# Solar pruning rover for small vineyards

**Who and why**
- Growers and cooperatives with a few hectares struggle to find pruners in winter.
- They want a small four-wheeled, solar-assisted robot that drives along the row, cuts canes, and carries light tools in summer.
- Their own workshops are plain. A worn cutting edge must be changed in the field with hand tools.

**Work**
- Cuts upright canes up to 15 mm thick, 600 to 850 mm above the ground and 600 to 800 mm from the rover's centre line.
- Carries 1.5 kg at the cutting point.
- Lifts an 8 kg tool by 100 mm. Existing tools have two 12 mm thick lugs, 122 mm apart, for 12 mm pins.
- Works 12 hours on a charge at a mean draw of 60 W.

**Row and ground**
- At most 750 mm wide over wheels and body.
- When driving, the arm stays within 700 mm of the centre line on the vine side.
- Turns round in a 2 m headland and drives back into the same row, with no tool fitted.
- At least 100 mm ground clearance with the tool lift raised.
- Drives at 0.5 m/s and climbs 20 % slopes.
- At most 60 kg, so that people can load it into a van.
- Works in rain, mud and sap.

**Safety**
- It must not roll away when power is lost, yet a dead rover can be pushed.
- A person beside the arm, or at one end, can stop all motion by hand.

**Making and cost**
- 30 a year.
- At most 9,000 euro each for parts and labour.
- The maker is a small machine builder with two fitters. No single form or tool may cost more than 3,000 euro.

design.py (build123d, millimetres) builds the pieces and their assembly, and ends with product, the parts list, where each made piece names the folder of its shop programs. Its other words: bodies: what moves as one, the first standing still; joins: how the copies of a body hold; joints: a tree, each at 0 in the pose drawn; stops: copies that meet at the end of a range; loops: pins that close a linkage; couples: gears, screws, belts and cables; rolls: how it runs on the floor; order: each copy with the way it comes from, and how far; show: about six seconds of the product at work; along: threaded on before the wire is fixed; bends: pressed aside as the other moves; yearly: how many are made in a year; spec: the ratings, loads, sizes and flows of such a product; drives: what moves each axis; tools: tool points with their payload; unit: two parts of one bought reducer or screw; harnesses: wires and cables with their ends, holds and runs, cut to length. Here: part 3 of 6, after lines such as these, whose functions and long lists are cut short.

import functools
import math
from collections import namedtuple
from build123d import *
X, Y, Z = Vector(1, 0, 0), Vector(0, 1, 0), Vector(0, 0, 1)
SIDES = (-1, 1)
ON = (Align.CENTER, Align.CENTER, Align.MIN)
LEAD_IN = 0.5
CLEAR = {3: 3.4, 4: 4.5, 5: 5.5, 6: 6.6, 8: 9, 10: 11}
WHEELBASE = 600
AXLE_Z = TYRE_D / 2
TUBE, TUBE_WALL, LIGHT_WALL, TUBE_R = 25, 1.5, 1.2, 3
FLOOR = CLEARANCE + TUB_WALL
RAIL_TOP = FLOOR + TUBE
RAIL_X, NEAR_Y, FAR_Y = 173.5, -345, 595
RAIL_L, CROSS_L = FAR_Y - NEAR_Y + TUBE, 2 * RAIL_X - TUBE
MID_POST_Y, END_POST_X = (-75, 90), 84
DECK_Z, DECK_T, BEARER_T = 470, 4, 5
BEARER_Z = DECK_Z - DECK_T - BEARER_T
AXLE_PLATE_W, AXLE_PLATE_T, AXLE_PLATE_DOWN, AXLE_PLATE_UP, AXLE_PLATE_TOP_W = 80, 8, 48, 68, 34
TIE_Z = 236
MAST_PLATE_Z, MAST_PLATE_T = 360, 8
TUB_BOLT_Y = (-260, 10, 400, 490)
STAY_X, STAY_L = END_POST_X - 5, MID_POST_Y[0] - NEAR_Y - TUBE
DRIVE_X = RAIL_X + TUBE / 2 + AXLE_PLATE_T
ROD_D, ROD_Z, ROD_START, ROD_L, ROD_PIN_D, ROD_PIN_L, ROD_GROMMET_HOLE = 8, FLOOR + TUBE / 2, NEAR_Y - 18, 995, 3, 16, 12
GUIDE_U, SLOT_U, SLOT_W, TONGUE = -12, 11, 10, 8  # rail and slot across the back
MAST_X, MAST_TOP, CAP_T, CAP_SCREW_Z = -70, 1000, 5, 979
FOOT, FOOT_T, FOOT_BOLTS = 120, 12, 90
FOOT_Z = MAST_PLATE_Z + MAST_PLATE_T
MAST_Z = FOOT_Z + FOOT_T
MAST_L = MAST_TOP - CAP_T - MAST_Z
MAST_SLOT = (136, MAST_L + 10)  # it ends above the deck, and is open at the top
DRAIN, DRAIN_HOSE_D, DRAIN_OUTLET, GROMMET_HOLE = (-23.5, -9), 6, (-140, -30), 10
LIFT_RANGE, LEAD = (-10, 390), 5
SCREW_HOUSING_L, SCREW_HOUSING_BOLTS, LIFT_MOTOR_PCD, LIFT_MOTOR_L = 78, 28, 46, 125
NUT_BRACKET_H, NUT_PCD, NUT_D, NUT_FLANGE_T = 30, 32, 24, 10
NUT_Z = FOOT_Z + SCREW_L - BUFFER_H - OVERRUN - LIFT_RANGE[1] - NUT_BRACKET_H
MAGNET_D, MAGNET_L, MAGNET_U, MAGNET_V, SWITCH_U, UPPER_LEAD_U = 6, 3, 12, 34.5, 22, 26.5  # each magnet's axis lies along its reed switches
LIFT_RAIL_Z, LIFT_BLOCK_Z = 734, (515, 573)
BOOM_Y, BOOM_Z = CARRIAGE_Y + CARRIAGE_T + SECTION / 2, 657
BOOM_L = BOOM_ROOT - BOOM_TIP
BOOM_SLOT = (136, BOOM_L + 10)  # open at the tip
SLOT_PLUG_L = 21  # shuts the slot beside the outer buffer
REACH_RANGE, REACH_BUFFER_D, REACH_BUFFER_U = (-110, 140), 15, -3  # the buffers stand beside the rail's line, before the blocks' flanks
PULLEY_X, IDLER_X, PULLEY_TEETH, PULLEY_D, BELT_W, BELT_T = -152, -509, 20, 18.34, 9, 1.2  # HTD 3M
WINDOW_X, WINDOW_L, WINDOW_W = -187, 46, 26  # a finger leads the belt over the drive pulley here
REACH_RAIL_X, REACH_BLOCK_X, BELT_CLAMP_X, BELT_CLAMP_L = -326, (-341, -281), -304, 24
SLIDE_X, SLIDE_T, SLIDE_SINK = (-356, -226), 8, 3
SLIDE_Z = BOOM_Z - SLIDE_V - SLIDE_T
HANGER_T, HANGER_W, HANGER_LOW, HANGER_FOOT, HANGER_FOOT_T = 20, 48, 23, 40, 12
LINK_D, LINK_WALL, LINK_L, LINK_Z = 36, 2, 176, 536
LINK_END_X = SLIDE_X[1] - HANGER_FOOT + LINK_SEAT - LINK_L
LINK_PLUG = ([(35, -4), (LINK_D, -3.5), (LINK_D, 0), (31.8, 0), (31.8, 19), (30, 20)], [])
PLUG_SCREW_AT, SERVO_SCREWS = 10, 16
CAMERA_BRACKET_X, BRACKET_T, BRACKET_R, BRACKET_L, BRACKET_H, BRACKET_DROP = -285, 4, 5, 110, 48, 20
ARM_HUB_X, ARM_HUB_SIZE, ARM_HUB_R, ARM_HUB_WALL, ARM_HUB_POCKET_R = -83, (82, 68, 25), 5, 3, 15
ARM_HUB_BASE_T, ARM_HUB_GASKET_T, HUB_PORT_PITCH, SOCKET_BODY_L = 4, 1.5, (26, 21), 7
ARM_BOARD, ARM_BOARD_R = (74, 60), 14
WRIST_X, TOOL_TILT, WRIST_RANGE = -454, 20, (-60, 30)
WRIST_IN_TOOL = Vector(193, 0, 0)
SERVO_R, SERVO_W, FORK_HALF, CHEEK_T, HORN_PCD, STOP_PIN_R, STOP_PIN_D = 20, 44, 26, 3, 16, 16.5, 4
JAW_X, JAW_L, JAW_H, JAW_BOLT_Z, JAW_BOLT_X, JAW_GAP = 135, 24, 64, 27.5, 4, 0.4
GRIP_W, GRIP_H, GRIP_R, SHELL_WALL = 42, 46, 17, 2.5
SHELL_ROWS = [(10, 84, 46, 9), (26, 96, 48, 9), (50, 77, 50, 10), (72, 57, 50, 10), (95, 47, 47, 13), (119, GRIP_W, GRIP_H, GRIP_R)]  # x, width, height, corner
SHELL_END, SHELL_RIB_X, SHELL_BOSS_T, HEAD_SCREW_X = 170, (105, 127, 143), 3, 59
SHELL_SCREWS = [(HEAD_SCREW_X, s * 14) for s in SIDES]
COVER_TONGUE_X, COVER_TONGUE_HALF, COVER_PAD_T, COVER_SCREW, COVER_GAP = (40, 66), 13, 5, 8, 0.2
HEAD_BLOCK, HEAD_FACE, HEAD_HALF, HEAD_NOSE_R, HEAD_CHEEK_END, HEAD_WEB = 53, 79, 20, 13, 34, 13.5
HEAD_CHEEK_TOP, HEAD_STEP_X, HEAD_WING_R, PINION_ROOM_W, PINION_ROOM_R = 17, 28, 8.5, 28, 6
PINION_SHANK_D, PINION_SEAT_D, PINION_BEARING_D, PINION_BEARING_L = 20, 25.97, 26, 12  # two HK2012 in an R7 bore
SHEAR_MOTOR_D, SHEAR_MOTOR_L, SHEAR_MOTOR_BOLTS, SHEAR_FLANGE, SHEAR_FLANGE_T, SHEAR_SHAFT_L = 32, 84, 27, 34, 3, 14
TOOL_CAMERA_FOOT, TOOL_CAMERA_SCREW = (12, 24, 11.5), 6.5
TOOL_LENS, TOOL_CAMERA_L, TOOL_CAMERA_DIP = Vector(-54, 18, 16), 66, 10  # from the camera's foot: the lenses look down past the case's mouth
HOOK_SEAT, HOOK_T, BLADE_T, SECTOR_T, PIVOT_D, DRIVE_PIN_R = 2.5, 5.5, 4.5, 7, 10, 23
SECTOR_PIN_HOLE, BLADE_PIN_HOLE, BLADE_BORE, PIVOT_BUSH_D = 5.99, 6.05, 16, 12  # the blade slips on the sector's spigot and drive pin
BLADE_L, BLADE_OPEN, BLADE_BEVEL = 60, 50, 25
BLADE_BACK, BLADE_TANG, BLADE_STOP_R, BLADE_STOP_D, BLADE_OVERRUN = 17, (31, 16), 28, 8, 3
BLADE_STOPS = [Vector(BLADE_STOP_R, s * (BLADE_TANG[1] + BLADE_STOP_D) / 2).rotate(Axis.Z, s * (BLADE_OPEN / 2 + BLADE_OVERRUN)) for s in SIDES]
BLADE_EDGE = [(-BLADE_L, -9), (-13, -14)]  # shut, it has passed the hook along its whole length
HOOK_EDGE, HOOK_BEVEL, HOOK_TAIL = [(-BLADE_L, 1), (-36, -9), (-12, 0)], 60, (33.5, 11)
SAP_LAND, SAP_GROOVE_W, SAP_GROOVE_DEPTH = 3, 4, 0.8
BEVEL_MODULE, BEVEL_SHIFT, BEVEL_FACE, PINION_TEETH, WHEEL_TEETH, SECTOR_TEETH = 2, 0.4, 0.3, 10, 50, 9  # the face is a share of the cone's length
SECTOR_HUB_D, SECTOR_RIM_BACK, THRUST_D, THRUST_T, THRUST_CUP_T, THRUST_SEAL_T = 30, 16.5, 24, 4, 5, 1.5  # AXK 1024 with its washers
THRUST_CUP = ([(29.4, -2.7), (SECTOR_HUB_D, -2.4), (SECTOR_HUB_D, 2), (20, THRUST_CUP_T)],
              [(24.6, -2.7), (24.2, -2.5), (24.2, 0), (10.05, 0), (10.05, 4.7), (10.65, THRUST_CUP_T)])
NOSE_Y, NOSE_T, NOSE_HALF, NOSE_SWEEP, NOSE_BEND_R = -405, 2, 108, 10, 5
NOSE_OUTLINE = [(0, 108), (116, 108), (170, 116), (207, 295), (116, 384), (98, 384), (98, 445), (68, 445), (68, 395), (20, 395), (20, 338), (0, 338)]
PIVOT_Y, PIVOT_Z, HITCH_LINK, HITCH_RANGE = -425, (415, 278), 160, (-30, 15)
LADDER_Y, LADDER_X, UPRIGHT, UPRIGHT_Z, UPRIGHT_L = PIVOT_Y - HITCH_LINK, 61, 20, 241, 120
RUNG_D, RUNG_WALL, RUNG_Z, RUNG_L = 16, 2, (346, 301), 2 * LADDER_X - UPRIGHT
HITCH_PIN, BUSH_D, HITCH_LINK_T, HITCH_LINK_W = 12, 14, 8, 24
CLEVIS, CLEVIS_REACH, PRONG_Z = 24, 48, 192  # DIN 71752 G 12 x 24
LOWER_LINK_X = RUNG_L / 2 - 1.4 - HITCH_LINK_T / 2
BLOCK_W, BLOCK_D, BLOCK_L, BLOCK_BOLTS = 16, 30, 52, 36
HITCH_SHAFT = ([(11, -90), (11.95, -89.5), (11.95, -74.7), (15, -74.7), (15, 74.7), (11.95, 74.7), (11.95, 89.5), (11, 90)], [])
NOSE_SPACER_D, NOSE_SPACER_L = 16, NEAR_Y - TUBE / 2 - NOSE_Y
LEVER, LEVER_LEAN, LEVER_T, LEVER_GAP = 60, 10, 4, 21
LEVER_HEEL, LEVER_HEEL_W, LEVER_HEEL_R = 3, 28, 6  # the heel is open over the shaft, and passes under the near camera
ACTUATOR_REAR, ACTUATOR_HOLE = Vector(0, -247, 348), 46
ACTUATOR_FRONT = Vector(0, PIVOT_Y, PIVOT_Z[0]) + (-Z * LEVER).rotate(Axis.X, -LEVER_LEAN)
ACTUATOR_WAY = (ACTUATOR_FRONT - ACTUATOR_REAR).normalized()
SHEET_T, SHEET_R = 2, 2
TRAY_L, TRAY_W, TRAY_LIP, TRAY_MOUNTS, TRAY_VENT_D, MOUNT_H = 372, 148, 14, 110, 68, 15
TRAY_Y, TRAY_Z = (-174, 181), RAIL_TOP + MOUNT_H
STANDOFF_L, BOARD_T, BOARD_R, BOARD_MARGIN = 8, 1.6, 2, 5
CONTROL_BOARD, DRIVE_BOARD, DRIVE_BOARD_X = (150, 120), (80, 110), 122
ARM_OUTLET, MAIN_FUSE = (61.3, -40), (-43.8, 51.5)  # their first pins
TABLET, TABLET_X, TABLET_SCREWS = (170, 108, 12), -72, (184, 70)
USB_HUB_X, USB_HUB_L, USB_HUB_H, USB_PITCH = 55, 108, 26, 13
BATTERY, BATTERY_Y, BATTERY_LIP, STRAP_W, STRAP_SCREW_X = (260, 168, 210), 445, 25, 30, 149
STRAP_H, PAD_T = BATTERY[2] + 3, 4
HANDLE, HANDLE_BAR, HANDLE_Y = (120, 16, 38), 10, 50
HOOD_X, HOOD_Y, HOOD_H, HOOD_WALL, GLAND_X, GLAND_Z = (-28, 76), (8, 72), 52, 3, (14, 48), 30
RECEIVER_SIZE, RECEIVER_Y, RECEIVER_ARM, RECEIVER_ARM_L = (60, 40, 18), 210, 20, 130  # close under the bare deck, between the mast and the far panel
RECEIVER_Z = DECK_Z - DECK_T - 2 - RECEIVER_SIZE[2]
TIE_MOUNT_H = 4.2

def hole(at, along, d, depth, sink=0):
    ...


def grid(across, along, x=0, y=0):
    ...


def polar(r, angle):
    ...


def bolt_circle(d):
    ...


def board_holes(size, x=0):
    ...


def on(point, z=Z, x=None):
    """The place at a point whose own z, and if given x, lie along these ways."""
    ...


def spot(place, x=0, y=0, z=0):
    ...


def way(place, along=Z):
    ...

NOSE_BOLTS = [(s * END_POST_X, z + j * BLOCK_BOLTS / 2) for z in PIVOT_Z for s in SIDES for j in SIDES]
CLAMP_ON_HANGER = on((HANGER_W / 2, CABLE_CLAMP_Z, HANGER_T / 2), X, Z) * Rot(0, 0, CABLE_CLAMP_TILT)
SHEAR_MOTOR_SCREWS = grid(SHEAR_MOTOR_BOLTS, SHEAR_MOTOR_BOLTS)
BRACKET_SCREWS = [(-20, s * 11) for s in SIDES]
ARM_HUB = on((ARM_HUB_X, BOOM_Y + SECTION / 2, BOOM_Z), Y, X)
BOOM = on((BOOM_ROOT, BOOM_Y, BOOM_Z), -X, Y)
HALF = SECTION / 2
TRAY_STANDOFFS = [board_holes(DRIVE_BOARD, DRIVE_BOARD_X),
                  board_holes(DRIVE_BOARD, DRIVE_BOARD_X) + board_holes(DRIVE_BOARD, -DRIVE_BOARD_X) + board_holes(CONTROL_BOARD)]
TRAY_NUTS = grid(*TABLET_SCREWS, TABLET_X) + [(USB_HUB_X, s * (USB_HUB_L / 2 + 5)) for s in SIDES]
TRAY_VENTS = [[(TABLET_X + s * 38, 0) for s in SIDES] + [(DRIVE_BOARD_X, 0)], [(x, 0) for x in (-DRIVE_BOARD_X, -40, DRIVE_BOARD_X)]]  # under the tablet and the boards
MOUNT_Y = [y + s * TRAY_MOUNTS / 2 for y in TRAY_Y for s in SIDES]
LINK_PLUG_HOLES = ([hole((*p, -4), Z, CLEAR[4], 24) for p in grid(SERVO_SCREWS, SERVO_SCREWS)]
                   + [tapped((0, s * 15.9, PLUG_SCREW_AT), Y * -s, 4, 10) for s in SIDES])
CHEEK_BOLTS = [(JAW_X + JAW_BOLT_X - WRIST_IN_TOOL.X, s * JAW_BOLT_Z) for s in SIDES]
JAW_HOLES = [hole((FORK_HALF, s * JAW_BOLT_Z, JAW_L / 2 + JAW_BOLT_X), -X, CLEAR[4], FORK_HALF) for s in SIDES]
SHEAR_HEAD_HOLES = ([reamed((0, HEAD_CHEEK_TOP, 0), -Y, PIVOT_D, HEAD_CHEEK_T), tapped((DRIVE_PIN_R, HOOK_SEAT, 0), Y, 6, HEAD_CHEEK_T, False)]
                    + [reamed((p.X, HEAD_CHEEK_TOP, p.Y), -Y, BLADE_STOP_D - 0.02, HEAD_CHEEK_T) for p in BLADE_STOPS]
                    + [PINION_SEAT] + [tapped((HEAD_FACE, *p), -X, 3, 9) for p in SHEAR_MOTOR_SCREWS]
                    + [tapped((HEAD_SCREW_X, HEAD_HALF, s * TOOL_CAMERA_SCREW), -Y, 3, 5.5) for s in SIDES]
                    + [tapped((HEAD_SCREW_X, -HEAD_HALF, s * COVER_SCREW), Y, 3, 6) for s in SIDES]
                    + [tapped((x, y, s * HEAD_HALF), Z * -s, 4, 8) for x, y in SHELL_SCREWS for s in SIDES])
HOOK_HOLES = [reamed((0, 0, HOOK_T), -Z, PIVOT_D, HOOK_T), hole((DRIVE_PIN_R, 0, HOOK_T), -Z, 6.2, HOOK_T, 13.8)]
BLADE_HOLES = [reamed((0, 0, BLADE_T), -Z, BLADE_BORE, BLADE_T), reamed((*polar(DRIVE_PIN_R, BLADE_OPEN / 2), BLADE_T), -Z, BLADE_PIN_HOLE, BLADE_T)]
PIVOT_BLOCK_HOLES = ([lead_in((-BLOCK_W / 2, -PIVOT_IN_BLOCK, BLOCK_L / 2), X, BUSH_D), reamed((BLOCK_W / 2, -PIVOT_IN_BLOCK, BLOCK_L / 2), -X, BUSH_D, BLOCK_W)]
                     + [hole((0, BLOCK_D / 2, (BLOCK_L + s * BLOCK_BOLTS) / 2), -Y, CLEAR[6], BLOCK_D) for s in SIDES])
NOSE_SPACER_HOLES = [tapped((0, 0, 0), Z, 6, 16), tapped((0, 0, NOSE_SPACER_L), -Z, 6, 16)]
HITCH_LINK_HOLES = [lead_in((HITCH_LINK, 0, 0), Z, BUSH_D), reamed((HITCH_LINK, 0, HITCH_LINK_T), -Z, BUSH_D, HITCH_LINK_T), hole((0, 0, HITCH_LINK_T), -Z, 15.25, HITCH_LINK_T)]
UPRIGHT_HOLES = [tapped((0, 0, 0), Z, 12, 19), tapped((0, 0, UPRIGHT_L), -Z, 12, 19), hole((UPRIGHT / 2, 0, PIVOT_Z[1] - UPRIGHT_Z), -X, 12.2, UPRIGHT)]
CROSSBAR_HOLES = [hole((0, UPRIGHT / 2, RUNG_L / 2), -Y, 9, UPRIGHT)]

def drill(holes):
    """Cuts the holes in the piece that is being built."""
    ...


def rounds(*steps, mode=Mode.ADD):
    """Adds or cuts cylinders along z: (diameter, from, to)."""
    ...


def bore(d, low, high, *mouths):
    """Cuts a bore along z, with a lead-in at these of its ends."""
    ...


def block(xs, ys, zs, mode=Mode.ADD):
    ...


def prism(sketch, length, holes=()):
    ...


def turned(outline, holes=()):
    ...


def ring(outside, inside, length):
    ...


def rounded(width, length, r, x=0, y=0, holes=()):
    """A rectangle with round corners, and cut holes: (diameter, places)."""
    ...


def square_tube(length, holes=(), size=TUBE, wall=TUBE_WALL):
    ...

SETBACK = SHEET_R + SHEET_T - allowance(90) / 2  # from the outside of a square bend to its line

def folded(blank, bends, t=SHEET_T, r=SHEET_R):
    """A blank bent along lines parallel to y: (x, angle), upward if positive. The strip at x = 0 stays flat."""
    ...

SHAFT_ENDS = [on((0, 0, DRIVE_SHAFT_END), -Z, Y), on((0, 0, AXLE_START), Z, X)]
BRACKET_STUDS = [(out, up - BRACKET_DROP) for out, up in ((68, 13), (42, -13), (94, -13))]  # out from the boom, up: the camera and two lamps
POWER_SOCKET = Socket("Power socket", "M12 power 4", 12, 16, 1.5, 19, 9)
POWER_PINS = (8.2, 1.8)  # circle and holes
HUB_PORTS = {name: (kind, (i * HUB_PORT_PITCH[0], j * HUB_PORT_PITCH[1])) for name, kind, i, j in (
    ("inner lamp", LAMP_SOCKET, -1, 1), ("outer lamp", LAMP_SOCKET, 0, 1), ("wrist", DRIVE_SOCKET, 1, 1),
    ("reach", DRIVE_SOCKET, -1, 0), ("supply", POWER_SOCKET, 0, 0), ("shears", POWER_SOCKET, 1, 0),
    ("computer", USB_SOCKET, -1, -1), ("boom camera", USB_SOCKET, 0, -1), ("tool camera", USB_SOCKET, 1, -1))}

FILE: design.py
def make_arm_board():
    circle, d = POWER_PINS
    pins = [Vector(p) + pin for kind, p in HUB_PORTS.values() if kind == POWER_SOCKET for pin in bolt_circle(circle)]
    return prism(rounded(*ARM_BOARD, ARM_BOARD_R, holes=[(d, pins)]), BOARD_T)


def make_socket(kind):
    """Its insert and the O-ring in its flange are drawn as one with the shell"""
    with BuildPart() as shell:
        rounds((kind.thread + 3, -ARM_HUB_WALL - SOCKET_BODY_L, -ARM_HUB_WALL), (kind.thread, -ARM_HUB_WALL, kind.high))
        rounds((kind.mouth, 0, kind.high), mode=Mode.SUBTRACT)
        rounds((kind.mouth - 3, 0, kind.high))
    return shell.part


# ---------------------------------------------------------------- wrist and shears
SERVO_BASE = LINK_END_X + LINK_PLUG[0][0][1] - WRIST_X


def make_link_plug():
    return turned(LINK_PLUG, LINK_PLUG_HOLES)


def make_wrist_servo():
    with BuildPart() as servo:
        with BuildSketch():
            Circle(SERVO_R)
            Rectangle(SERVO_BASE, 2 * SERVO_R, align=(Align.MIN, Align.CENTER))
            Circle(6.05, mode=Mode.SUBTRACT)
        extrude(amount=SERVO_W / 2, both=True)
        with Locations((-STOP_PIN_R, 0)):
            Cylinder(STOP_PIN_D / 2, 2 * (FORK_HALF + CHEEK_T))  # stop pins
        drill([hole((SERVO_BASE, *p), -X, 4, 8) for p in grid(SERVO_SCREWS, SERVO_SCREWS)])
    return servo.part


def make_wrist_output():
    with BuildPart() as output:
        rounds((12, -FORK_HALF, FORK_HALF), (24, SERVO_W / 2 + 0.2, FORK_HALF), (24, -FORK_HALF, -SERVO_W / 2 - 0.2))
        drill([hole((*p, s * FORK_HALF), Z * -s, 3, 4) for p in bolt_circle(HORN_PCD) for s in SIDES])
    return output.part


def cheek_blank():
    x, high = CHEEK_BOLTS[1]
    half = [(16, 20), (x + 8, high + 6), (x - 8, high + 6)]
    with BuildSketch() as outline:
        Polygon(*half, *[(u, -v) for u, v in half[::-1]], align=None)
        fillet(outline.vertices().group_by(Axis.X)[-1], 14)
        fillet(outline.vertices().filter_by_position(Axis.X, x - 9, x + 9), 6)
        with Locations(*CHEEK_BOLTS):
            Circle(CLEAR[4] / 2, mode=Mode.SUBTRACT)
        with Locations(*bolt_circle(HORN_PCD)):
            Circle(CLEAR[3] / 2, mode=Mode.SUBTRACT)
        with BuildLine(mode=Mode.PRIVATE) as track:
            CenterArc((0, 0), STOP_PIN_R, 180 - TOOL_TILT + WRIST_RANGE[0], WRIST_RANGE[1] - WRIST_RANGE[0])
        SlotArc(track.edge(), STOP_PIN_D + 0.6, mode=Mode.SUBTRACT)
    return outline.sketch


def make_fork_cheek():
    return prism(cheek_blank(), CHEEK_T)


def tool_clamp_outline():
    with BuildSketch() as outline:
        with Locations((JAW_GAP / 2, 0)):
            Rectangle(FORK_HALF - JAW_GAP / 2, JAW_H, align=(Align.MIN, Align.CENTER))
        RectangleRounded(GRIP_W, GRIP_H, GRIP_R, mode=Mode.SUBTRACT)
    return outline.sketch


def make_tool_clamp():
    return prism(tool_clamp_outline(), JAW_L, JAW_HOLES)


def shell_body(wall):
    sections = [Plane.YZ.offset(x) * rounded(w - 2 * wall, h - 2 * wall, r - wall) for x, w, h, r in SHELL_ROWS]
    with BuildPart() as body:
        extrude(sections[-1], SHELL_END - wall - SHELL_ROWS[-1][0])
        fillet(body.edges().group_by(Axis.X)[-1], 7 - wall)
        loft(sections)
    return body.part


SHEAR_LEAD = on((HEAD_FACE + SHEAR_MOTOR_L - 10, 0, 10), X + Z * 1.2)
SECTOR_FACE = HOOK_T - HOOK_SEAT + BLADE_T
COVER_SEAM = BLADE_T - SECTOR_FACE + 0.4


@functools.cache
def shear_case():
    """Two shells and a cover in one: bosses are screwed to the head, and ribs cradle the gear motor."""
    with BuildPart() as room:
        add(shell_body(SHELL_WALL))
        for rib in SHELL_RIB_X:
            block((rib - 1, rib + 1), (-40, 40), (-30, 30), Mode.SUBTRACT)
        drill([hole((x, s * HEAD_HALF, z), Y * s, 12, 30) for x, z in SHELL_SCREWS for s in SIDES])
        block(COVER_TONGUE_X, (-COVER_TONGUE_HALF, COVER_TONGUE_HALF), (-30, -HEAD_HALF), Mode.SUBTRACT)
        front = (0, SHELL_ROWS[0][0] + SHELL_WALL)
        block(front, (-60, 60), (-30, 30), Mode.SUBTRACT)
    with BuildPart() as case:
        add(shell_body(0))
        for s in SIDES:  # beads that locate the case in the jaws
            extrude(Plane.YZ.offset(JAW_X + s * (JAW_L / 2 + 0.1)) * rounded(GRIP_W + 3, GRIP_H + 3, GRIP_R + 1.5), 2.5 * s)
        add(room.part, mode=Mode.SUBTRACT)
        # The front wall shuts the gears in, and lets the head, the blade and the sector's hub through
        block(front, (-30, 30), (HOOK_SEAT - 0.5, HEAD_CHEEK_TOP + 0.5), Mode.SUBTRACT)
        block(front, (-HEAD_NOSE_R, HEAD_NOSE_R), (COVER_SEAM, HOOK_SEAT), Mode.SUBTRACT)
        block(front, (-23, 23), (-SECTOR_FACE - SECTOR_T - 0.5, COVER_SEAM), Mode.SUBTRACT)
        rounds((SECTOR_HUB_D + 1.2, -30, COVER_SEAM), mode=Mode.SUBTRACT)
        drill([hole((HEAD_FACE, 0, 0), X, SHEAR_MOTOR_D + 0.2, SHEAR_MOTOR_L), hole(SHEAR_LEAD.position, way(SHEAR_LEAD), 10.6, 30)])
        extrude(rounded(TOOL_CAMERA_FOOT[0] + 0.6, TOOL_CAMERA_FOOT[1] + 0.6, 0.3, HEAD_SCREW_X), GRIP_H, mode=Mode.SUBTRACT)  # the camera stands on the head
        drill([hole((x, s * y, z), Y * s, d, 30) for x, z in SHELL_SCREWS for s in SIDES for y, d in ((HEAD_HALF, CLEAR[4]), (HEAD_HALF + SHELL_BOSS_T, 8.2))])
    return case.part


def cover_share(gap):
    """What the pivot cover takes of the case: all that lies under the blade and the sector, and a tongue under the head."""
    with BuildPart() as taken:
        block((0, HEAD_BLOCK - 1 + gap), (-60, 60), (-30, COVER_SEAM))
        block((0, COVER_TONGUE_X[1] + gap), (-COVER_TONGUE_HALF - gap, COVER_TONGUE_HALF + gap), (-30, -HEAD_HALF))
    return taken.part


def make_pivot_cover():
    """With its two screws and the pivot nut off, sector and blade lift off by hand."""
    with BuildPart() as cover:
        add(shear_case())
        add(cover_share(0), mode=Mode.INTERSECT)
        extrude(rounded(5, 30, 2, HEAD_CHEEK_END), -GRIP_H, mode=Mode.SUBTRACT)  # chips and water fall out under the gears
        drill([hole((HEAD_SCREW_X, s * COVER_SCREW, -z), -Z, d, 10) for s in SIDES for z, d in ((HEAD_HALF, CLEAR[3]), (HEAD_HALF + COVER_PAD_T, 6.5))])
    return cover.part


def shear_shell(side):
    with BuildPart() as shell:
        add(shear_case())
        add(cover_share(COVER_GAP), mode=Mode.SUBTRACT)
        block((0, 2 * SHELL_END), (0, -60 * side), (-60, 60), Mode.SUBTRACT)
    return shell.part


def make_near_shell():
    return shear_shell(-1)


def make_far_shell():
    return shear_shell(1)


def shear_head_outline():
    """A round nose for the pivot, a wing for each stop pin, and the block of the pinion's bearings."""
    pin = BLADE_STOPS[1]
    front, back, tip = pin.X - HEAD_WING_R, pin.X + HEAD_WING_R, pin.Y + HEAD_WING_R
    half = [(-HEAD_NOSE_R, HEAD_NOSE_R), (front, HEAD_NOSE_R), (front, tip), (back - 3, tip), (back + 8, HEAD_HALF), (HEAD_FACE, HEAD_HALF)]
    with BuildSketch(Plane.XZ) as outline:
        Polygon(*[(x, -z) for x, z in half], *half[::-1], align=None)
        fillet(outline.vertices().filter_by_position(Axis.X, 0, HEAD_BLOCK), HEAD_WING_R)
        fillet(outline.vertices().group_by(Axis.X)[0], HEAD_NOSE_R - 1)
    return outline.sketch


def make_shear_head():
    with BuildPart() as head:
        extrude(shear_head_outline(), HEAD_HALF, both=True)
        block((-20, HEAD_BLOCK), (-HEAD_HALF, HOOK_SEAT), (-40, 40), Mode.SUBTRACT)  # seat of the hook
        with BuildSketch(Plane.XZ.offset(-HEAD_WEB)):  # room for the pinion, between two ribs
            add(rounded(HEAD_BLOCK - HEAD_CHEEK_END, PINION_ROOM_W, PINION_ROOM_R, (HEAD_BLOCK + HEAD_CHEEK_END) / 2))
        extrude(amount=HEAD_WEB, mode=Mode.SUBTRACT)
        block((-20, HEAD_STEP_X), (HEAD_CHEEK_TOP, HEAD_HALF), (-40, 40), Mode.SUBTRACT)  # seat of the pivot screw
        drill(SHEAR_HEAD_HOLES)
    return head.part


def hook_blank():
    tail, half = HOOK_TAIL
    with BuildSketch() as outline:
        with BuildLine():
            Polyline((0, 12), (tail, half), (tail, -half), (14, -half), (0, -16.5))
            ThreePointArc((0, -16.5), (-34, -24), (-BLADE_L - 3, -1))
            Line((-BLADE_L - 3, -1), HOOK_EDGE[0])
            ThreePointArc(*HOOK_EDGE)
            RadiusArc(HOOK_EDGE[-1], (0, 12), 12)
        make_face()
        fillet(outline.vertices().filter_by_position(Axis.X, 1, tail), 8)
    return outline.sketch


COUNTER_EDGE = Edge.make_three_point_arc(*HOOK_EDGE)
BEVEL_SPAN, SAP_GROOVE_SPAN = (215, 305), (245, 300)  # degrees about the counter-edge's centre


def beside_counter_edge(behind_it, angle):
    return COUNTER_EDGE.arc_center + polar(COUNTER_EDGE.radius + behind_it, angle)


def make_hook():
    centre, r, relief = COUNTER_EDGE.arc_center, COUNTER_EDGE.radius, HOOK_T / math.tan(math.radians(HOOK_BEVEL))
    with BuildPart() as hook:
        extrude(hook_blank(), HOOK_T, dir=Z)
        with BuildSketch(Pos(centre) * Rot(0, 0, BEVEL_SPAN[0]) * Plane.XZ.location):  # ground counter-edge
            Polygon((r + relief, 0), (r, HOOK_T), (r - 1, HOOK_T), (r - 1, 0), align=None)
        revolve(axis=Axis(centre, Z), revolution_arc=BEVEL_SPAN[1] - BEVEL_SPAN[0], mode=Mode.SUBTRACT)
        with BuildSketch(Plane.XY.offset(HOOK_T)):  # sap groove behind the land that the blade runs on
            with BuildLine(mode=Mode.PRIVATE) as track:
                CenterArc(centre, r + SAP_LAND + SAP_GROOVE_W / 2, SAP_GROOVE_SPAN[0], SAP_GROOVE_SPAN[1] - SAP_GROOVE_SPAN[0])
            SlotArc(track.edge(), SAP_GROOVE_W)
        extrude(amount=SAP_GROOVE_DEPTH, dir=-Z, mode=Mode.SUBTRACT)
        drill(HOOK_HOLES)
    return hook.part


def blade_blank():
    tip, heel = BLADE_EDGE
    length, width = BLADE_TANG
    tang = [Vector(x, s * width / 2).rotate(Axis.Z, BLADE_OPEN / 2) for x, s in ((14, -1), (length, -1), (length, 1), (16, 1))]  # its flanks meet the stops
    with BuildSketch() as outline:
        with BuildLine():
            Polyline(tip, heel, (9, -14), *tang, (2, BLADE_BACK), (-8, BLADE_BACK))
            ThreePointArc((-8, BLADE_BACK), (-38, 10), tip)
        make_face()
        fillet(outline.vertices().filter_by_position(Axis.X, 0, 20), 8)
        fillet(outline.vertices().sort_by(Axis.X)[-2:], 2)
    return outline.sketch


def make_blade():
    tip, heel = (Vector(p) for p in BLADE_EDGE)
    with BuildPart() as blade:
        extrude(blade_blank(), BLADE_T, dir=Z)
        with Locations(on(heel, Z, heel - tip) * Rot(BLADE_BEVEL, 0, 0)):  # ground cutting edge
            Box(2 * BLADE_L, 40, 10, align=(Align.MAX, Align.CENTER, Align.MIN), mode=Mode.SUBTRACT)
        drill(BLADE_HOLES)
    return blade.part


def bevel_tooth(teeth, mate, shift):
    """One straight bevel tooth on the +x side of a wheel about z, whose pitch cone has its apex at the origin and opens upward."""
    cone, m = math.atan2(teeth, mate), BEVEL_MODULE
    pitch_r, pressure = m * teeth / 2 / math.cos(cone), math.radians(20)
    base_r, flank = pitch_r * math.cos(pressure), []
    for rise in (-1.5, -0.7, -0.3, 0.1, 0.5, 0.85):
        r = pitch_r + (rise + shift) * m
        roll = math.acos(min(1, base_r / r))
        half = (math.pi * m / 4 + shift * m * math.tan(pressure) - 0.06) / pitch_r + math.tan(pressure) - pressure - math.tan(roll) + roll
        flank.append((r * math.cos(half) - pitch_r, -max(r, base_r) * math.sin(half)))
    heel = Vector(m * teeth / 2, 0, m * mate / 2)
    with BuildPart() as tooth:
        for size in (1, 1 - BEVEL_FACE):
            with BuildSketch(Plane(heel * size, (math.cos(cone), 0, -math.sin(cone)), heel)):
                Polygon(*[(u * size, v * size) for u, v in flank + [(u, -v) for u, v in flank[::-1]]], align=None)
        loft()
    return tooth.part


def two_flat_shaft(low, high, flats_from):
    with BuildPart() as shaft:
        rounds((8, low, high))
        for s in SIDES:
            block((s * 3, s * 5), (-5, 5), (flats_from, high), Mode.SUBTRACT)
    return shaft.part

def make_bevel_pinion():
    """Its ground shank runs in the head's needle bearings; the motor's shaft gives it torque only."""
    tooth, end, floor = bevel_tooth(PINION_TEETH, WHEEL_TEETH, BEVEL_SHIFT), HEAD_FACE - 2.5, HEAD_FACE - SHEAR_SHAFT_L
    with BuildPart() as pinion:
        add(turned(([(11.6, 35.1), (16.7, 50.6), (PINION_SHANK_D, 52), (PINION_SHANK_D, end - LEAD_IN), (PINION_SHANK_D - 1, end)], [])))
        add([Rot(0, 0, k * 360 / PINION_TEETH) * tooth for k in range(PINION_TEETH)])
        add(two_flat_shaft(floor, end, floor), mode=Mode.SUBTRACT)
    return pinion.part


def make_needle_bearing():
    """The needles are drawn as one ring with their cup"""
    end, race, lip, nose = PINION_BEARING_L, PINION_SHANK_D + 0.03, PINION_SHANK_D + 0.8, PINION_BEARING_D - 1.6
    return turned(([(nose, 0), (PINION_BEARING_D, 0.8), (PINION_BEARING_D, end - 0.8), (nose, end)], [(lip, 0), (lip, 1), (race, 1.7), (race, end - 1.7), (lip, end - 1), (lip, end)]))


def make_bevel_sector():
    tooth, step, back = bevel_tooth(WHEEL_TEETH, PINION_TEETH, -BEVEL_SHIFT), 360 / WHEEL_TEETH, SECTOR_FACE + SECTOR_T
    spigot, nose = BLADE_BORE - 0.02, SECTOR_FACE - BLADE_T + 0.3
    with BuildPart() as sector:
        with BuildSketch(Plane.XZ.rotated((0, 0, -step * SECTOR_TEETH / 2))):
            Polygon((10, SECTOR_FACE), (33.5, SECTOR_FACE), (33.5, 9), (49.5, 13.3), (49.5, SECTOR_RIM_BACK), (36, SECTOR_RIM_BACK), (29, back), (10, back), align=None)
        revolve(axis=Axis.Z, revolution_arc=step * SECTOR_TEETH)
        add(turned(([(spigot - 1, nose), (spigot, nose + LEAD_IN), (spigot, SECTOR_FACE), (SECTOR_HUB_D, SECTOR_FACE), (SECTOR_HUB_D, back)], [])))
        add([Rot(0, 0, (k - (SECTOR_TEETH - 1) / 2) * step) * tooth for k in range(SECTOR_TEETH)])
        bore(PIVOT_BUSH_D, nose, back, nose)
        drill([hole((DRIVE_PIN_R, 0, back), -Z, 4, SECTOR_T), hole((DRIVE_PIN_R, 0, SECTOR_FACE), Z, SECTOR_PIN_HOLE, 5.8)])  # the pin is pressed to the step
    return sector.part


def make_thrust_cup():
    """Backs the thrust bearing's whole race, is centred by the pivot's shoulder, and roofs the needles."""
    return turned(THRUST_CUP)


def make_o_ring(inside, t):
    with BuildPart() as seal:
        Torus((inside + t) / 2, t / 2)
    return seal.part


def make_shear_motor():
    with BuildPart() as motor:
        extrude(Plane.YZ.offset(HEAD_FACE) * rounded(SHEAR_FLANGE, SHEAR_FLANGE, 3, holes=[(CLEAR[3], SHEAR_MOTOR_SCREWS)]), SHEAR_FLANGE_T)
        with Locations(on((HEAD_FACE, 0, 0), X)):
            rounds((PINION_SEAT_D - 0.03, -1.8, 0), (SHEAR_MOTOR_D, 0, 36), (SHEAR_MOTOR_D - 1, 36, 38), (SHEAR_MOTOR_D, 38, SHEAR_MOTOR_L))
            rounds((8.1, -2, 8), mode=Mode.SUBTRACT)
        with Locations(SHEAR_LEAD):
            rounds((10, 0, 22))  # strain relief
    return motor.part


TOOL_EYES = [on((TOOL_LENS.X, s * TOOL_LENS.Y, TOOL_LENS.Z), X.rotate(Axis.Y, -TOOL_CAMERA_DIP)) for s in SIDES]


def make_tool_camera():
    length, width, high = TOOL_CAMERA_FOOT
    with BuildPart() as camera:
        Box(length, width, 30, align=ON)
        block((-length, length), (2.4 - width / 2, width / 2 - 2.4), (high, 30), Mode.SUBTRACT)
        with Locations(*TOOL_EYES):
            rounds((18, 0, 6), (16, 6, TOOL_CAMERA_L))
            rounds((12, 0, 1), mode=Mode.SUBTRACT)
        drill([hole((0, s * TOOL_CAMERA_SCREW, 0), Z, CLEAR[3], high) for s in SIDES])
    return camera.part


# ---------------------------------------------------------------- hitch
NOSE_BENDS = [(s * NOSE_HALF, -NOSE_SWEEP) for s in SIDES]


def nose_blank():
    half = NOSE_OUTLINE[1:-1]
    with BuildSketch() as outline:
        Polygon(*half, *[(-x, z) for x, z in half[::-1]], align=None)
        fillet(outline.vertices(), 6)
        with Locations(*NOSE_BOLTS):
            Circle(3.5, mode=Mode.SUBTRACT)
    return outline.sketch


def make_nose_plate():
    return folded(nose_blank(), NOSE_BENDS, NOSE_T, NOSE_BEND_R)


def make_nose_spacer():
    with BuildPart() as spacer:
        rounds((NOSE_SPACER_D, 0, NOSE_SPACER_L))
        drill(NOSE_SPACER_HOLES)
    return spacer.part


def make_pivot_block():
    with BuildPart() as pivot_block:
        Box(BLOCK_W, BLOCK_D, BLOCK_L, align=ON)
        drill(PIVOT_BLOCK_HOLES)
    return pivot_block.part


def make_hitch_shaft():
    return turned(HITCH_SHAFT)


def hitch_link_blank():
    with BuildSketch() as outline:
        with Locations((0, 0), (HITCH_LINK, 0)):
            Circle(HITCH_LINK_W / 2)
        Rectangle(HITCH_LINK, 20, align=(Align.MIN, Align.CENTER))
        fillet([v for v in outline.vertices() if abs(v.Y) > 1], 10)
    return outline.sketch


def make_hitch_link():
    return prism(hitch_link_blank(), HITCH_LINK_T, HITCH_LINK_HOLES)


def hitch_lever_blank():
    with BuildSketch() as outline:
        Polygon((-LEVER_HEEL, -LEVER_HEEL_W / 2), (LEVER + 9, -9.5), (LEVER + 9, 9.5), (-LEVER_HEEL, LEVER_HEEL_W / 2), align=None)
        fillet(outline.vertices().group_by(Axis.X)[0], LEVER_HEEL_R)
        fillet(outline.vertices().group_by(Axis.X)[-1], 9)
        Circle(7.65, mode=Mode.SUBTRACT)
        with Locations((LEVER, 0)):
            Circle(3.2, mode=Mode.SUBTRACT)
    return outline.sketch


def make_hitch_lever():
    return prism(hitch_lever_blank(), LEVER_T)


def make_ladder_upright():
    with BuildPart() as upright:
        Box(UPRIGHT, UPRIGHT, UPRIGHT_L, align=ON)
        drill(UPRIGHT_HOLES)
    return upright.part


def make_ladder_rung():
    return ring(RUNG_D, RUNG_D - 2 * RUNG_WALL, RUNG_L)


def make_ladder_crossbar():
    return square_tube(RUNG_L, CROSSBAR_HOLES, UPRIGHT)


def make_clevis():
    with BuildPart() as clevis:
        block((-CLEVIS / 2, CLEVIS / 2), (-CLEVIS / 2, CLEVIS / 2), (18, CLEVIS_REACH + 14))
        chamfer(clevis.edges().filter_by(Axis.X).group_by(Axis.Z)[-1], 6)
        rounds((20, 0, 18))
        block((-HITCH_PIN / 2, HITCH_PIN / 2), (-CLEVIS, CLEVIS), (CLEVIS_REACH - CLEVIS, 2 * CLEVIS_REACH), Mode.SUBTRACT)
        drill([hole((0, 0, 0), Z, 12, CLEVIS), hole((CLEVIS / 2, 0, CLEVIS_REACH), -X, HITCH_PIN, CLEVIS)])
    return clevis.part


def make_clevis_pin(d, grip, groove, clip):
    return turned(([(1.5 * d - 1, -3), (1.5 * d, -2.5), (1.5 * d, 0), (d - 0.06, 0), (d - 0.06, grip), (groove, grip), (groove, grip + clip + 0.05),
                    (d - 0.06, grip + clip + 0.05), (d - 0.06, grip + 3), (d - 1.5, grip + 4)], []))


def make_e_clip(groove, outside, t):
    with BuildPart() as clip:
        add(ring(outside, groove, t))
        block((0, outside), (-0.42 * groove, 0.42 * groove), (0, t), Mode.SUBTRACT)
    return clip.part


def make_bush():
    return turned(([(BUSH_D, -8), (BUSH_D, 0), (20, 0), (20, 1)], [(12.03, -8), (12.03, 1)]))


def make_actuator():
    with BuildPart() as actuator:
        with BuildSketch(Plane.XY.offset(14)):
            with Locations((-19, 0)):
                SlotCenterToCenter(38, 44)
        extrude(amount=30)
        fillet(actuator.edges().group_by(Axis.Z)[0], 2.5)
        block((-10, 10), (-10, 10), (0, 14))
        Cylinder(10, 20, rotation=(90, 0, 0))
        rounds((33, 44, 144))
        with Locations((-38, 0)):
            rounds((34, 44, 102))  # motor
        rounds((20.2, 42, 144), mode=Mode.SUBTRACT)
        drill([hole((0, -10, 0), Y, 6.1, 20)])
    return actuator.part


def make_actuator_boot():
    """Its cone lets the actuator swing in the tub's wall."""
    return turned(([(36, 0), (36, 6), (ACTUATOR_HOLE + 1, 16), (ACTUATOR_HOLE + 1, 28)], [(32, 0), (32, 6.5), (ACTUATOR_HOLE - 4, 16), (ACTUATOR_HOLE - 4, 28)]))


def make_actuator_rod():
    with BuildPart() as rod:
        rounds((20, -111, 9))
        chamfer(rod.edges().sort_by(Axis.Z)[-1], 2)
        drill([hole((0, -10, 0), Y, 6.1, 20)])
    return rod.part


# ---------------------------------------------------------------- electrics
TRAY_BENDS = [(s * (TRAY_W / 2 - SETBACK), -90) for s in SIDES]
BATTERY_TRAY_BENDS = [(s * (BATTERY[1] / 2 + SHEET_R + SHEET_T - SETBACK), 90) for s in SIDES]
STRAP_TOP = BATTERY[0] / 2 + SHEET_R + SHEET_T - SETBACK
STRAP_FOOT = STRAP_TOP + STRAP_H + SHEET_T - 2 * SETBACK
STRAP_BENDS = [(s * x, angle) for x, angle in ((STRAP_FOOT, 90), (STRAP_TOP, -90)) for s in SIDES]


def tray_blank(k):
    """Its x lies along the rover."""
    holes = [(CLEAR[4], grid(2 * RAIL_X, TRAY_MOUNTS)), (4.2, TRAY_STANDOFFS[k]), (TRAY_VENT_D, TRAY_VENTS[k])] + [(5.4, TRAY_NUTS)] * (k == 0)
    return rounded(2 * (TRAY_BENDS[1][0] + TRAY_LIP - SETBACK), TRAY_L, 3, holes=[(d, [(y, -x) for x, y in places]) for d, places in holes])


def make_computer_tray():
    return folded(tray_blank(0), TRAY_BENDS)


def make_power_tray():
    return folded(tray_blank(1), TRAY_BENDS)


def battery_tray_blank():
    holes = [(7, [(y - BATTERY_Y, s * RAIL_X) for y in TUB_BOLT_Y[2:] for s in SIDES]), (8.7, [(0, s * STRAP_SCREW_X) for s in SIDES]), (90, [(0, -60), (0, 60)])]
    return rounded(2 * (BATTERY_TRAY_BENDS[1][0] + BATTERY_LIP - SETBACK), TRAY_L, 4, holes=holes)


def make_battery_tray():
    return folded(battery_tray_blank(), BATTERY_TRAY_BENDS)


def battery_strap_blank():
    screw = STRAP_FOOT - SETBACK + STRAP_SCREW_X - BATTERY[0] / 2 - SHEET_R
    return rounded(2 * (screw + 10), STRAP_W, 4, holes=[(7.5, [(s * screw, 0) for s in SIDES])])


def make_battery_strap():
    return folded(battery_strap_blank(), STRAP_BENDS)


def make_case(size, r):
    """The plain sealed case of a bought unit."""
    with BuildPart() as case:
        extrude(rounded(size[0], size[1], r), size[2])
        chamfer(case.edges().group_by(Axis.Z)[-1], r / 4)
    return case.part


def make_battery():
    length, width, high = HANDLE
    with BuildPart() as battery:
        add(make_case(BATTERY, 8))
        with BuildSketch(*[Plane((0, s * HANDLE_Y, BATTERY[2]), X, -Y) for s in SIDES]):  # carrying handles
            RectangleRounded(length, 2 * high, 16)
            RectangleRounded(length - 2 * HANDLE_BAR, 2 * (high - HANDLE_BAR), 6, mode=Mode.SUBTRACT)
        extrude(amount=width / 2, both=True)
    return battery.part


def make_control_board():
    pegs = [(3, [Vector(ARM_OUTLET) + (6, y) for y in (-5.2, 10.9)]), (2.4, [Vector(MAIN_FUSE) + (6.4, -1.25)])]  # of the Mega-Fit header and the ATO fuse holder
    return prism(rounded(*CONTROL_BOARD, BOARD_R, holes=[(3.2, board_holes(CONTROL_BOARD)), *pegs]), BOARD_T)


def make_drive_board():
    return prism(rounded(*DRIVE_BOARD, BOARD_R, holes=[(3.2, board_holes(DRIVE_BOARD))]), BOARD_T)


def make_tablet_clamp():
    """Cups one end of the tablet; the tablet's end lies at x = 0."""
    screw = (TABLET_SCREWS[0] - TABLET[0]) / 2
    with BuildPart() as clamp:
        extrude(rounded(14, TABLET[1] + 7, 3, -4), TABLET[2] + 3)
        extrude(rounded(12, TABLET_SCREWS[1] + 14, 3, screw - 1), 4)
        block((-12, 0.2), (-TABLET[1] / 2 - 0.3, TABLET[1] / 2 + 0.3), (0, TABLET[2]), Mode.SUBTRACT)
        drill([hole((screw, s * TABLET_SCREWS[1] / 2, 0), Z, 4.8, 4) for s in SIDES])
    return clamp.part


def make_usb_hub():
    with BuildPart() as hub:
        add(make_case((36, USB_HUB_L, USB_HUB_H), 2))
        extrude(rounded(24, USB_HUB_L + 20, 3, holes=[(4.8, [(0, y) for x, y in TRAY_NUTS[4:]])]), 4)
    return hub.part


def make_rubber_mount():
    with BuildPart() as mount:
        rounds((15, 0, MOUNT_H))
        rounds((4, 0, 6), (4, MOUNT_H - 6, MOUNT_H), mode=Mode.SUBTRACT)
    return mount.part


def make_tie_mount():
    with BuildPart() as mount:
        extrude(rounded(12.7, 12.7, 1), 1.2)
        block((-4.5, 4.5), (-2.5, 2.5), (0, TIE_MOUNT_H))
        block((-2.5, 2.5), (-3, 3), (1.2, 3), Mode.SUBTRACT)
    return mount.part


def make_end_camera():
    with BuildPart() as camera:
        extrude(rounded(20, 24, 3), 54)
        rounds((12, -11, 0))
        with Locations((0, -2)):
            rounds((10, 50, 54), mode=Mode.SUBTRACT)
    return camera.part


def make_panel_body(front):
    """A 22 mm panel unit with its contacts inside the barrel."""
    return turned(([(20, -32), (20, -14), (22, -14), (22, 0), (30, 0), (30, front - 1), (28, front)], []))


def make_stop_head():
    with BuildPart() as head:
        rounds((40, 8, 22))
        fillet(head.edges().sort_by(Axis.Z)[-1], 8)
        rounds((18, 0, 8))
    return head.part


def make_isolator_knob():
    with BuildPart() as knob:
        rounds((24, 0, 6))
        extrude(rounded(8, 36, 3), 20)
    return knob.part


# ---------------------------------------------------------------- standard parts
def make_screw(standard, d, length):
    head, key = {"ISO4762": {3: (5.5, 2.5), 4: (7, 3), 5: (8.5, 4), 6: (10, 5), 8: (13, 6)}, "ISO7380": {3: (5.7, 2), 4: (7.6, 2.5), 5: (9.5, 3), 6: (10.5, 4)},
                 "ISO10642": {5: (11.2, 3), 6: (13.4, 4)}}[standard][d]
    top = {"ISO4762": [(d, 0), (head, 0), (head, 0.9 * d), (0.9 * head, d)],
           "ISO7380": [(d, 0), (head, 0), (head, 0.08 * d), (0.9 * head, 0.22 * d), (0.68 * head, 0.43 * d), (0.46 * head, 0.55 * d)],
           "ISO10642": [(d, (d - head) / 2), (head, 0)]}[standard]
    with BuildPart() as screw:
        add(turned(([(0.8 * d, -length), (d, 0.1 * d - length), *top], [])))
        with BuildSketch(Plane.XY.offset(top[-1][1])):
            RegularPolygon(key / 2, 6, major_radius=False)
        extrude(amount=-0.45 * d, mode=Mode.SUBTRACT)
    return screw.part


def make_shoulder_screw(d, length, thread, thread_l, head, high):
    with BuildPart() as screw:
        rounds((head, 0, high), (d - 0.03, -length, 0), (thread, -length - thread_l, -length))
        with BuildSketch(Plane.XY.offset(high)):
            RegularPolygon(d / 4, 6, major_radius=False)
        extrude(amount=-0.6 * high, mode=Mode.SUBTRACT)
    return screw.part


def make_nut(d, flats, high, collar=0):
    with BuildPart() as nut:
        with BuildSketch():
            RegularPolygon(flats / 2, 6, major_radius=False)
        extrude(amount=high)
        if collar:
            with Locations((0, 0, high)):
                Cone(0.47 * flats, 0.4 * flats, collar, align=ON)
        if d:
            rounds((d, 0, high + collar), mode=Mode.SUBTRACT)
    return nut.part


def make_wheel_bolt():
    with BuildPart() as bolt:
        add(make_nut(0, 16, 6.4))
        rounds((10, -20, 0))
    return bolt.part


def make_pin(d, length):
    return turned(([(0.8 * d, 0), (d, 0.1 * d), (d, length - 0.1 * d), (0.8 * d, length)], []))


def make_hand_knob(d):
    """A knurled head on a stud, turned without tools."""
    return turned(([(0.8 * d, -12), (d, 0.1 * d - 12), (d, 0), (20, 0), (20, 11), (18, 12)], []))


def make_stud(length):
    return turned(([(10.5, -length), (12, 0.8 - length), (12, -0.8), (10.5, 0)], []))


def make_clinch_nut(d, shank, body, high):
    return turned(([(shank, -0.9), (shank, 0), (body, 0), (body, high)], [(d, -0.9), (d, high)]))


def make_set_screw(d, length):
    with BuildPart() as screw:
        add(turned(([(0.77 * d, -length), (d, 0.12 * d - length), (d, 0)], [])))
        with BuildSketch():
            RegularPolygon(d / 4, 6, major_radius=False)
        extrude(amount=-d / 2, mode=Mode.SUBTRACT)
    return screw.part


def make_gland(cable_d):
    with BuildPart() as gland:
        add(make_nut(0, 19, 3.5))
        add(turned(([(16, -8), (16, 5.5), (21, 5.5), (21, 19), (15, 25)], [])))
        rounds((cable_d, 0, 25), (10, -8, 14), mode=Mode.SUBTRACT)
    return gland.part


# ---------------------------------------------------------------- where the copies stand
def behind(depth):
    """Facing the other way, on the back of a wall of this thickness."""
    return on((0, 0, -depth), -Z, X)


def on_axles(z, points=((0, 0),)):
    return [axle * Pos(*p, z) for axle in AXLES for p in points]


def on_mast(z, points=((0, 0),), along=Z):
    return [on((MAST_X + x, y, z), along, X) for x, y in points]


def on_uprights(z, along=Z):
    return [on((s * LADDER_X, LADDER_Y, z), along, X) for s in SIDES]


AXLES = [on((s * DRIVE_X, j * WHEELBASE / 2, AXLE_Z), X * s, Y * s) for j in SIDES for s in SIDES]
COUPLING_HUBS = [axle * end for axle in AXLES for end in SHAFT_ENDS]
RELEASE_ROD, RELEASE_FORKS = on((0, ROD_START, ROD_Z), Y, -X), [Pos(0, s * WHEELBASE / 2, ROD_Z) for s in SIDES]
CROSS_TUBES = [(y, FLOOR + TUBE / 2) for y in (NEAR_Y, FAR_Y)] + [(y, MAST_PLATE_Z - TUBE / 2) for y in MID_POST_Y]
TUB_BOLTS = [(s * RAIL_X, y) for y in TUB_BOLT_Y for s in SIDES]
MOUNTS = [(s * RAIL_X, y) for y in MOUNT_Y for s in SIDES]
HOOD = Pos(0, 0, DECK_Z - DECK_T)
GLANDS = [HOOD * on((x, HOOD_Y[1], GLAND_Z), Y, X) for x in GLAND_X]
MAST, LIFT_MOTOR_Z = Pos(MAST_X, 0, MAST_Z), FOOT_Z - SCREW_HOUSING_L
LIFT_RAIL = on((MAST_X + GUIDE_U, HALF, LIFT_RAIL_Z), Y, Z)
MAST_BRUSH, BOOM_BRUSH = (MAST_SLOT[0] - SLOT_W, MAST_L), (BOOM_SLOT[0] - SLOT_W, BOOM_L - SLOT_PLUG_L + 1)
LIMIT_SWITCH = (22, 5, 4)
LIFT_SWITCHES = [on((MAST_X + SWITCH_U, HALF, NUT_Z + NUT_BRACKET_H + MAGNET_L / 2 + end), Y, -Z) for end in LIFT_RANGE]
DRAIN_ELBOW = on((MAST_X - FOOT / 2, DRAIN[1], FOOT_Z + FOOT_T / 2), -X, -Z)
BOOM_BACK, BELT_Y = BOOM_Y + HALF, BOOM_Y + SLOT_U
BOOM_CAPS = [BOOM * behind(0), BOOM * Pos(0, 0, BOOM_L)]
REACH_MOTOR_SEAT = on((PULLEY_X, BOOM_BACK, BOOM_Z), -Y, Z)
PULLEY = on((PULLEY_X, BELT_Y, BOOM_Z), Y, Z)
REACH_RAIL = on((REACH_RAIL_X, BOOM_Y + GUIDE_U, BOOM_Z - HALF), -Z, X)
REACH_MAGNET = on((BELT_CLAMP_X - BELT_CLAMP_L / 2, BOOM_Y + MAGNET_U, BOOM_Z - MAGNET_V), -X)
REACH_SWITCHES = [on((spot(REACH_MAGNET, z=MAGNET_L / 2 + end).X, BOOM_Y + SWITCH_U, BOOM_Z - HALF), -Z, X) for end in REACH_RANGE]
WINDOW = on((WINDOW_X, BOOM_Y - HALF, BOOM_Z), -Y, X)
ARM_HUB_CUP = ARM_HUB * behind(-ARM_HUB_BASE_T - ARM_HUB_GASKET_T - ARM_HUB_SIZE[2])
HUB_SOCKETS = {name: (kind, ARM_HUB_CUP * Pos(*p) * behind(0)) for name, (kind, p) in HUB_PORTS.items()}
CAMERA_BRACKET = on((CAMERA_BRACKET_X - BRACKET_SCREWS[0][0], BOOM_BACK, BOOM_Z), Y, -X)
BRACKET_SEATS = [on((CAMERA_BRACKET_X, BOOM_BACK + out, BOOM_Z + up), -X, Y) for out, up in BRACKET_STUDS]
SLIDE = Pos(SLIDE_X[1], BOOM_Y, SLIDE_Z)
BELT_PLATE = on((BELT_CLAMP_X, BELT_Y, BOOM_Z - PULLEY_D / 2), Z, Y)
HANGER = on((SLIDE_X[1] - HANGER_FOOT, BOOM_Y, LINK_Z), X, Y)
CABLE_CLAMP = HANGER * CLAMP_ON_HANGER
LINK_END = on((LINK_END_X, BOOM_Y, LINK_Z), X, Y)
WRIST = Vector(WRIST_X, BOOM_Y, LINK_Z)
TOOL = Pos(WRIST) * Rot(0, -TOOL_TILT, 0) * Pos(-WRIST_IN_TOOL)
FORK = TOOL * on(WRIST_IN_TOOL, -Y, X)
CUTTER = TOOL * Rot(90, 0, 0)  # the blade's pivot is square to the wrist's axis, so that the jaws close across an upright cane
PIVOT, PIVOT_L = CUTTER * on((0, 0, 0), -Y, X), 40
PIVOT_STACK = SECTOR_FACE + SECTOR_T + 0.05  # the shoulder ends inside the thrust cup, so that the lock nut sets the blade's play
SECTOR = PIVOT * Rot(0, 0, -BLADE_OPEN / 2)
PINION_TURN = (BLADE_OPEN / 2 * WHEEL_TEETH + 180) / PINION_TEETH
TOOL_CAMERA = TOOL * Pos(HEAD_SCREW_X, 0, HEAD_HALF)
FORK_PLATES = (-LEVER_GAP / 2 - LEVER_T, LEVER_GAP / 2)
HITCH_LINKS = [(s * x, z) for x, z in zip((LADDER_X, LOWER_LINK_X), PIVOT_Z) for s in SIDES]
TOOL_PIN_Z = PRONG_Z - CLEVIS_REACH
CLEVIS_GRIP, LINK_GRIP, FORK_GRIP = CLEVIS + 0.3, UPRIGHT + HITCH_LINK_T + 2, LEVER_GAP + 2 * LEVER_T + 0.4
CLEVIS_PINS = [on((s * (LADDER_X + CLEVIS / 2), LADDER_Y, z), X * -s, Y) for z in (PIVOT_Z[0], TOOL_PIN_Z) for s in SIDES]
LINK_PINS = [on((s * (LADDER_X + UPRIGHT / 2), LADDER_Y, PIVOT_Z[1]), X * -s, Y) for s in SIDES]
ACTUATOR = on(ACTUATOR_REAR, ACTUATOR_WAY, ACTUATOR_WAY.cross(X))
ACTUATOR_PINS = [on(p + X * FORK_PLATES[0], X, x) for p, x in ((ACTUATOR_REAR, -Z), (ACTUATOR_FRONT, Y))]
TRAYS = [Pos(0, y, TRAY_Z) for y in TRAY_Y]
STANDOFFS = [tray * Pos(*p) for tray, points in zip(TRAYS, TRAY_STANDOFFS) for p in points]
USB_HUB = TRAYS[0] * Pos(USB_HUB_X, 0, SHEET_T)
RECEIVER = on((RAIL_X, RECEIVER_Y, RECEIVER_Z), Z, -Y)
BATTERY_SEAT = Pos(0, BATTERY_Y, RAIL_TOP + SHEET_T)
TIE_MOUNTS = {  # the copy that each sticks to, and its place, with x along the cable
    **{f"{name} {end}": (f"Post-{2 * k + 1 + (s > 0)}", on((s * CROSS_L / 2, MID_POST_Y[k], z), X * -s, Y)) for k, end in enumerate(("near", "far"))
       for name, s, z in (("hitch", -1, 270), ("charger", -1, 315), ("bus", 1, 270), ("link", 1, 285), ("camera", 1, 300))},
    **{name: ("Tie tube-2", on((x, WHEELBASE / 2, TIE_Z + TUBE / 2), Z, Y))
       for name, x in (("far charger", -140), ("socket", -118), ("isolator", -88), ("far stop", 150), ("far camera", 165))},
    **{name: (f"Cross tube-{k + 3}", on((x, MID_POST_Y[k] + s * TUBE / 2, MAST_PLATE_Z - TUBE / 2), Y * s, Z))
       for name, k, s, x in (("arm cameras", 0, 1, GLAND_X[0]), ("receiver", 0, 1, 95), ("arm supply", 1, -1, GLAND_X[1]), ("low limit", 1, -1, -2), ("high limit", 1, -1, 12),
                             ("deck stop", 1, 1, -140))},
    "near camera": ("Actuator lug-2", on((LEVER_GAP / 2 + LEVER_T, -213, ACTUATOR_REAR.Z), X, Z)),
    "antenna": ("Cross tube-4", on((110, MID_POST_Y[1], MAST_PLATE_Z), Z, Y)),
}

PLACES = {
    # Frame, tub and decks
    "Frame rail": [on((s * RAIL_X, NEAR_Y - TUBE / 2, FLOOR + TUBE / 2), Y, -X) for s in SIDES],
    "Cross tube": [on((-CROSS_L / 2, y, z), X, Y) for y, z in CROSS_TUBES],
    "Tie tube": [on((-RAIL_X - TUBE / 2, s * WHEELBASE / 2, TIE_Z), X, Y) for s in SIDES],
    "Post": [Pos(s * x, y, RAIL_TOP) for x, y in ((RAIL_X, MID_POST_Y[0]), (RAIL_X, MID_POST_Y[1]), (END_POST_X, FAR_Y)) for s in SIDES],
    "Hitch post": [Pos(s * END_POST_X, NEAR_Y, RAIL_TOP) for s in SIDES],
    "Crush sleeve": [Pos(*p, FLOOR) for p in TUB_BOLTS] + [on((x, NEAR_Y - TUBE / 2, z), Y) for x, z in NOSE_BOLTS],
    "Hitch stay": [on((s * STAY_X, NEAR_Y + TUBE / 2, MAST_PLATE_Z - TUBE / 2), Y) for s in SIDES],
    "Axle plate": on_axles(-AXLE_PLATE_T),
    "Mast plate": [Pos(MAST_X, 0, MAST_PLATE_Z)],
    "Long bearer": [on((0, y, BEARER_Z), Z, X * s) for s, y in zip(SIDES, MID_POST_Y)],
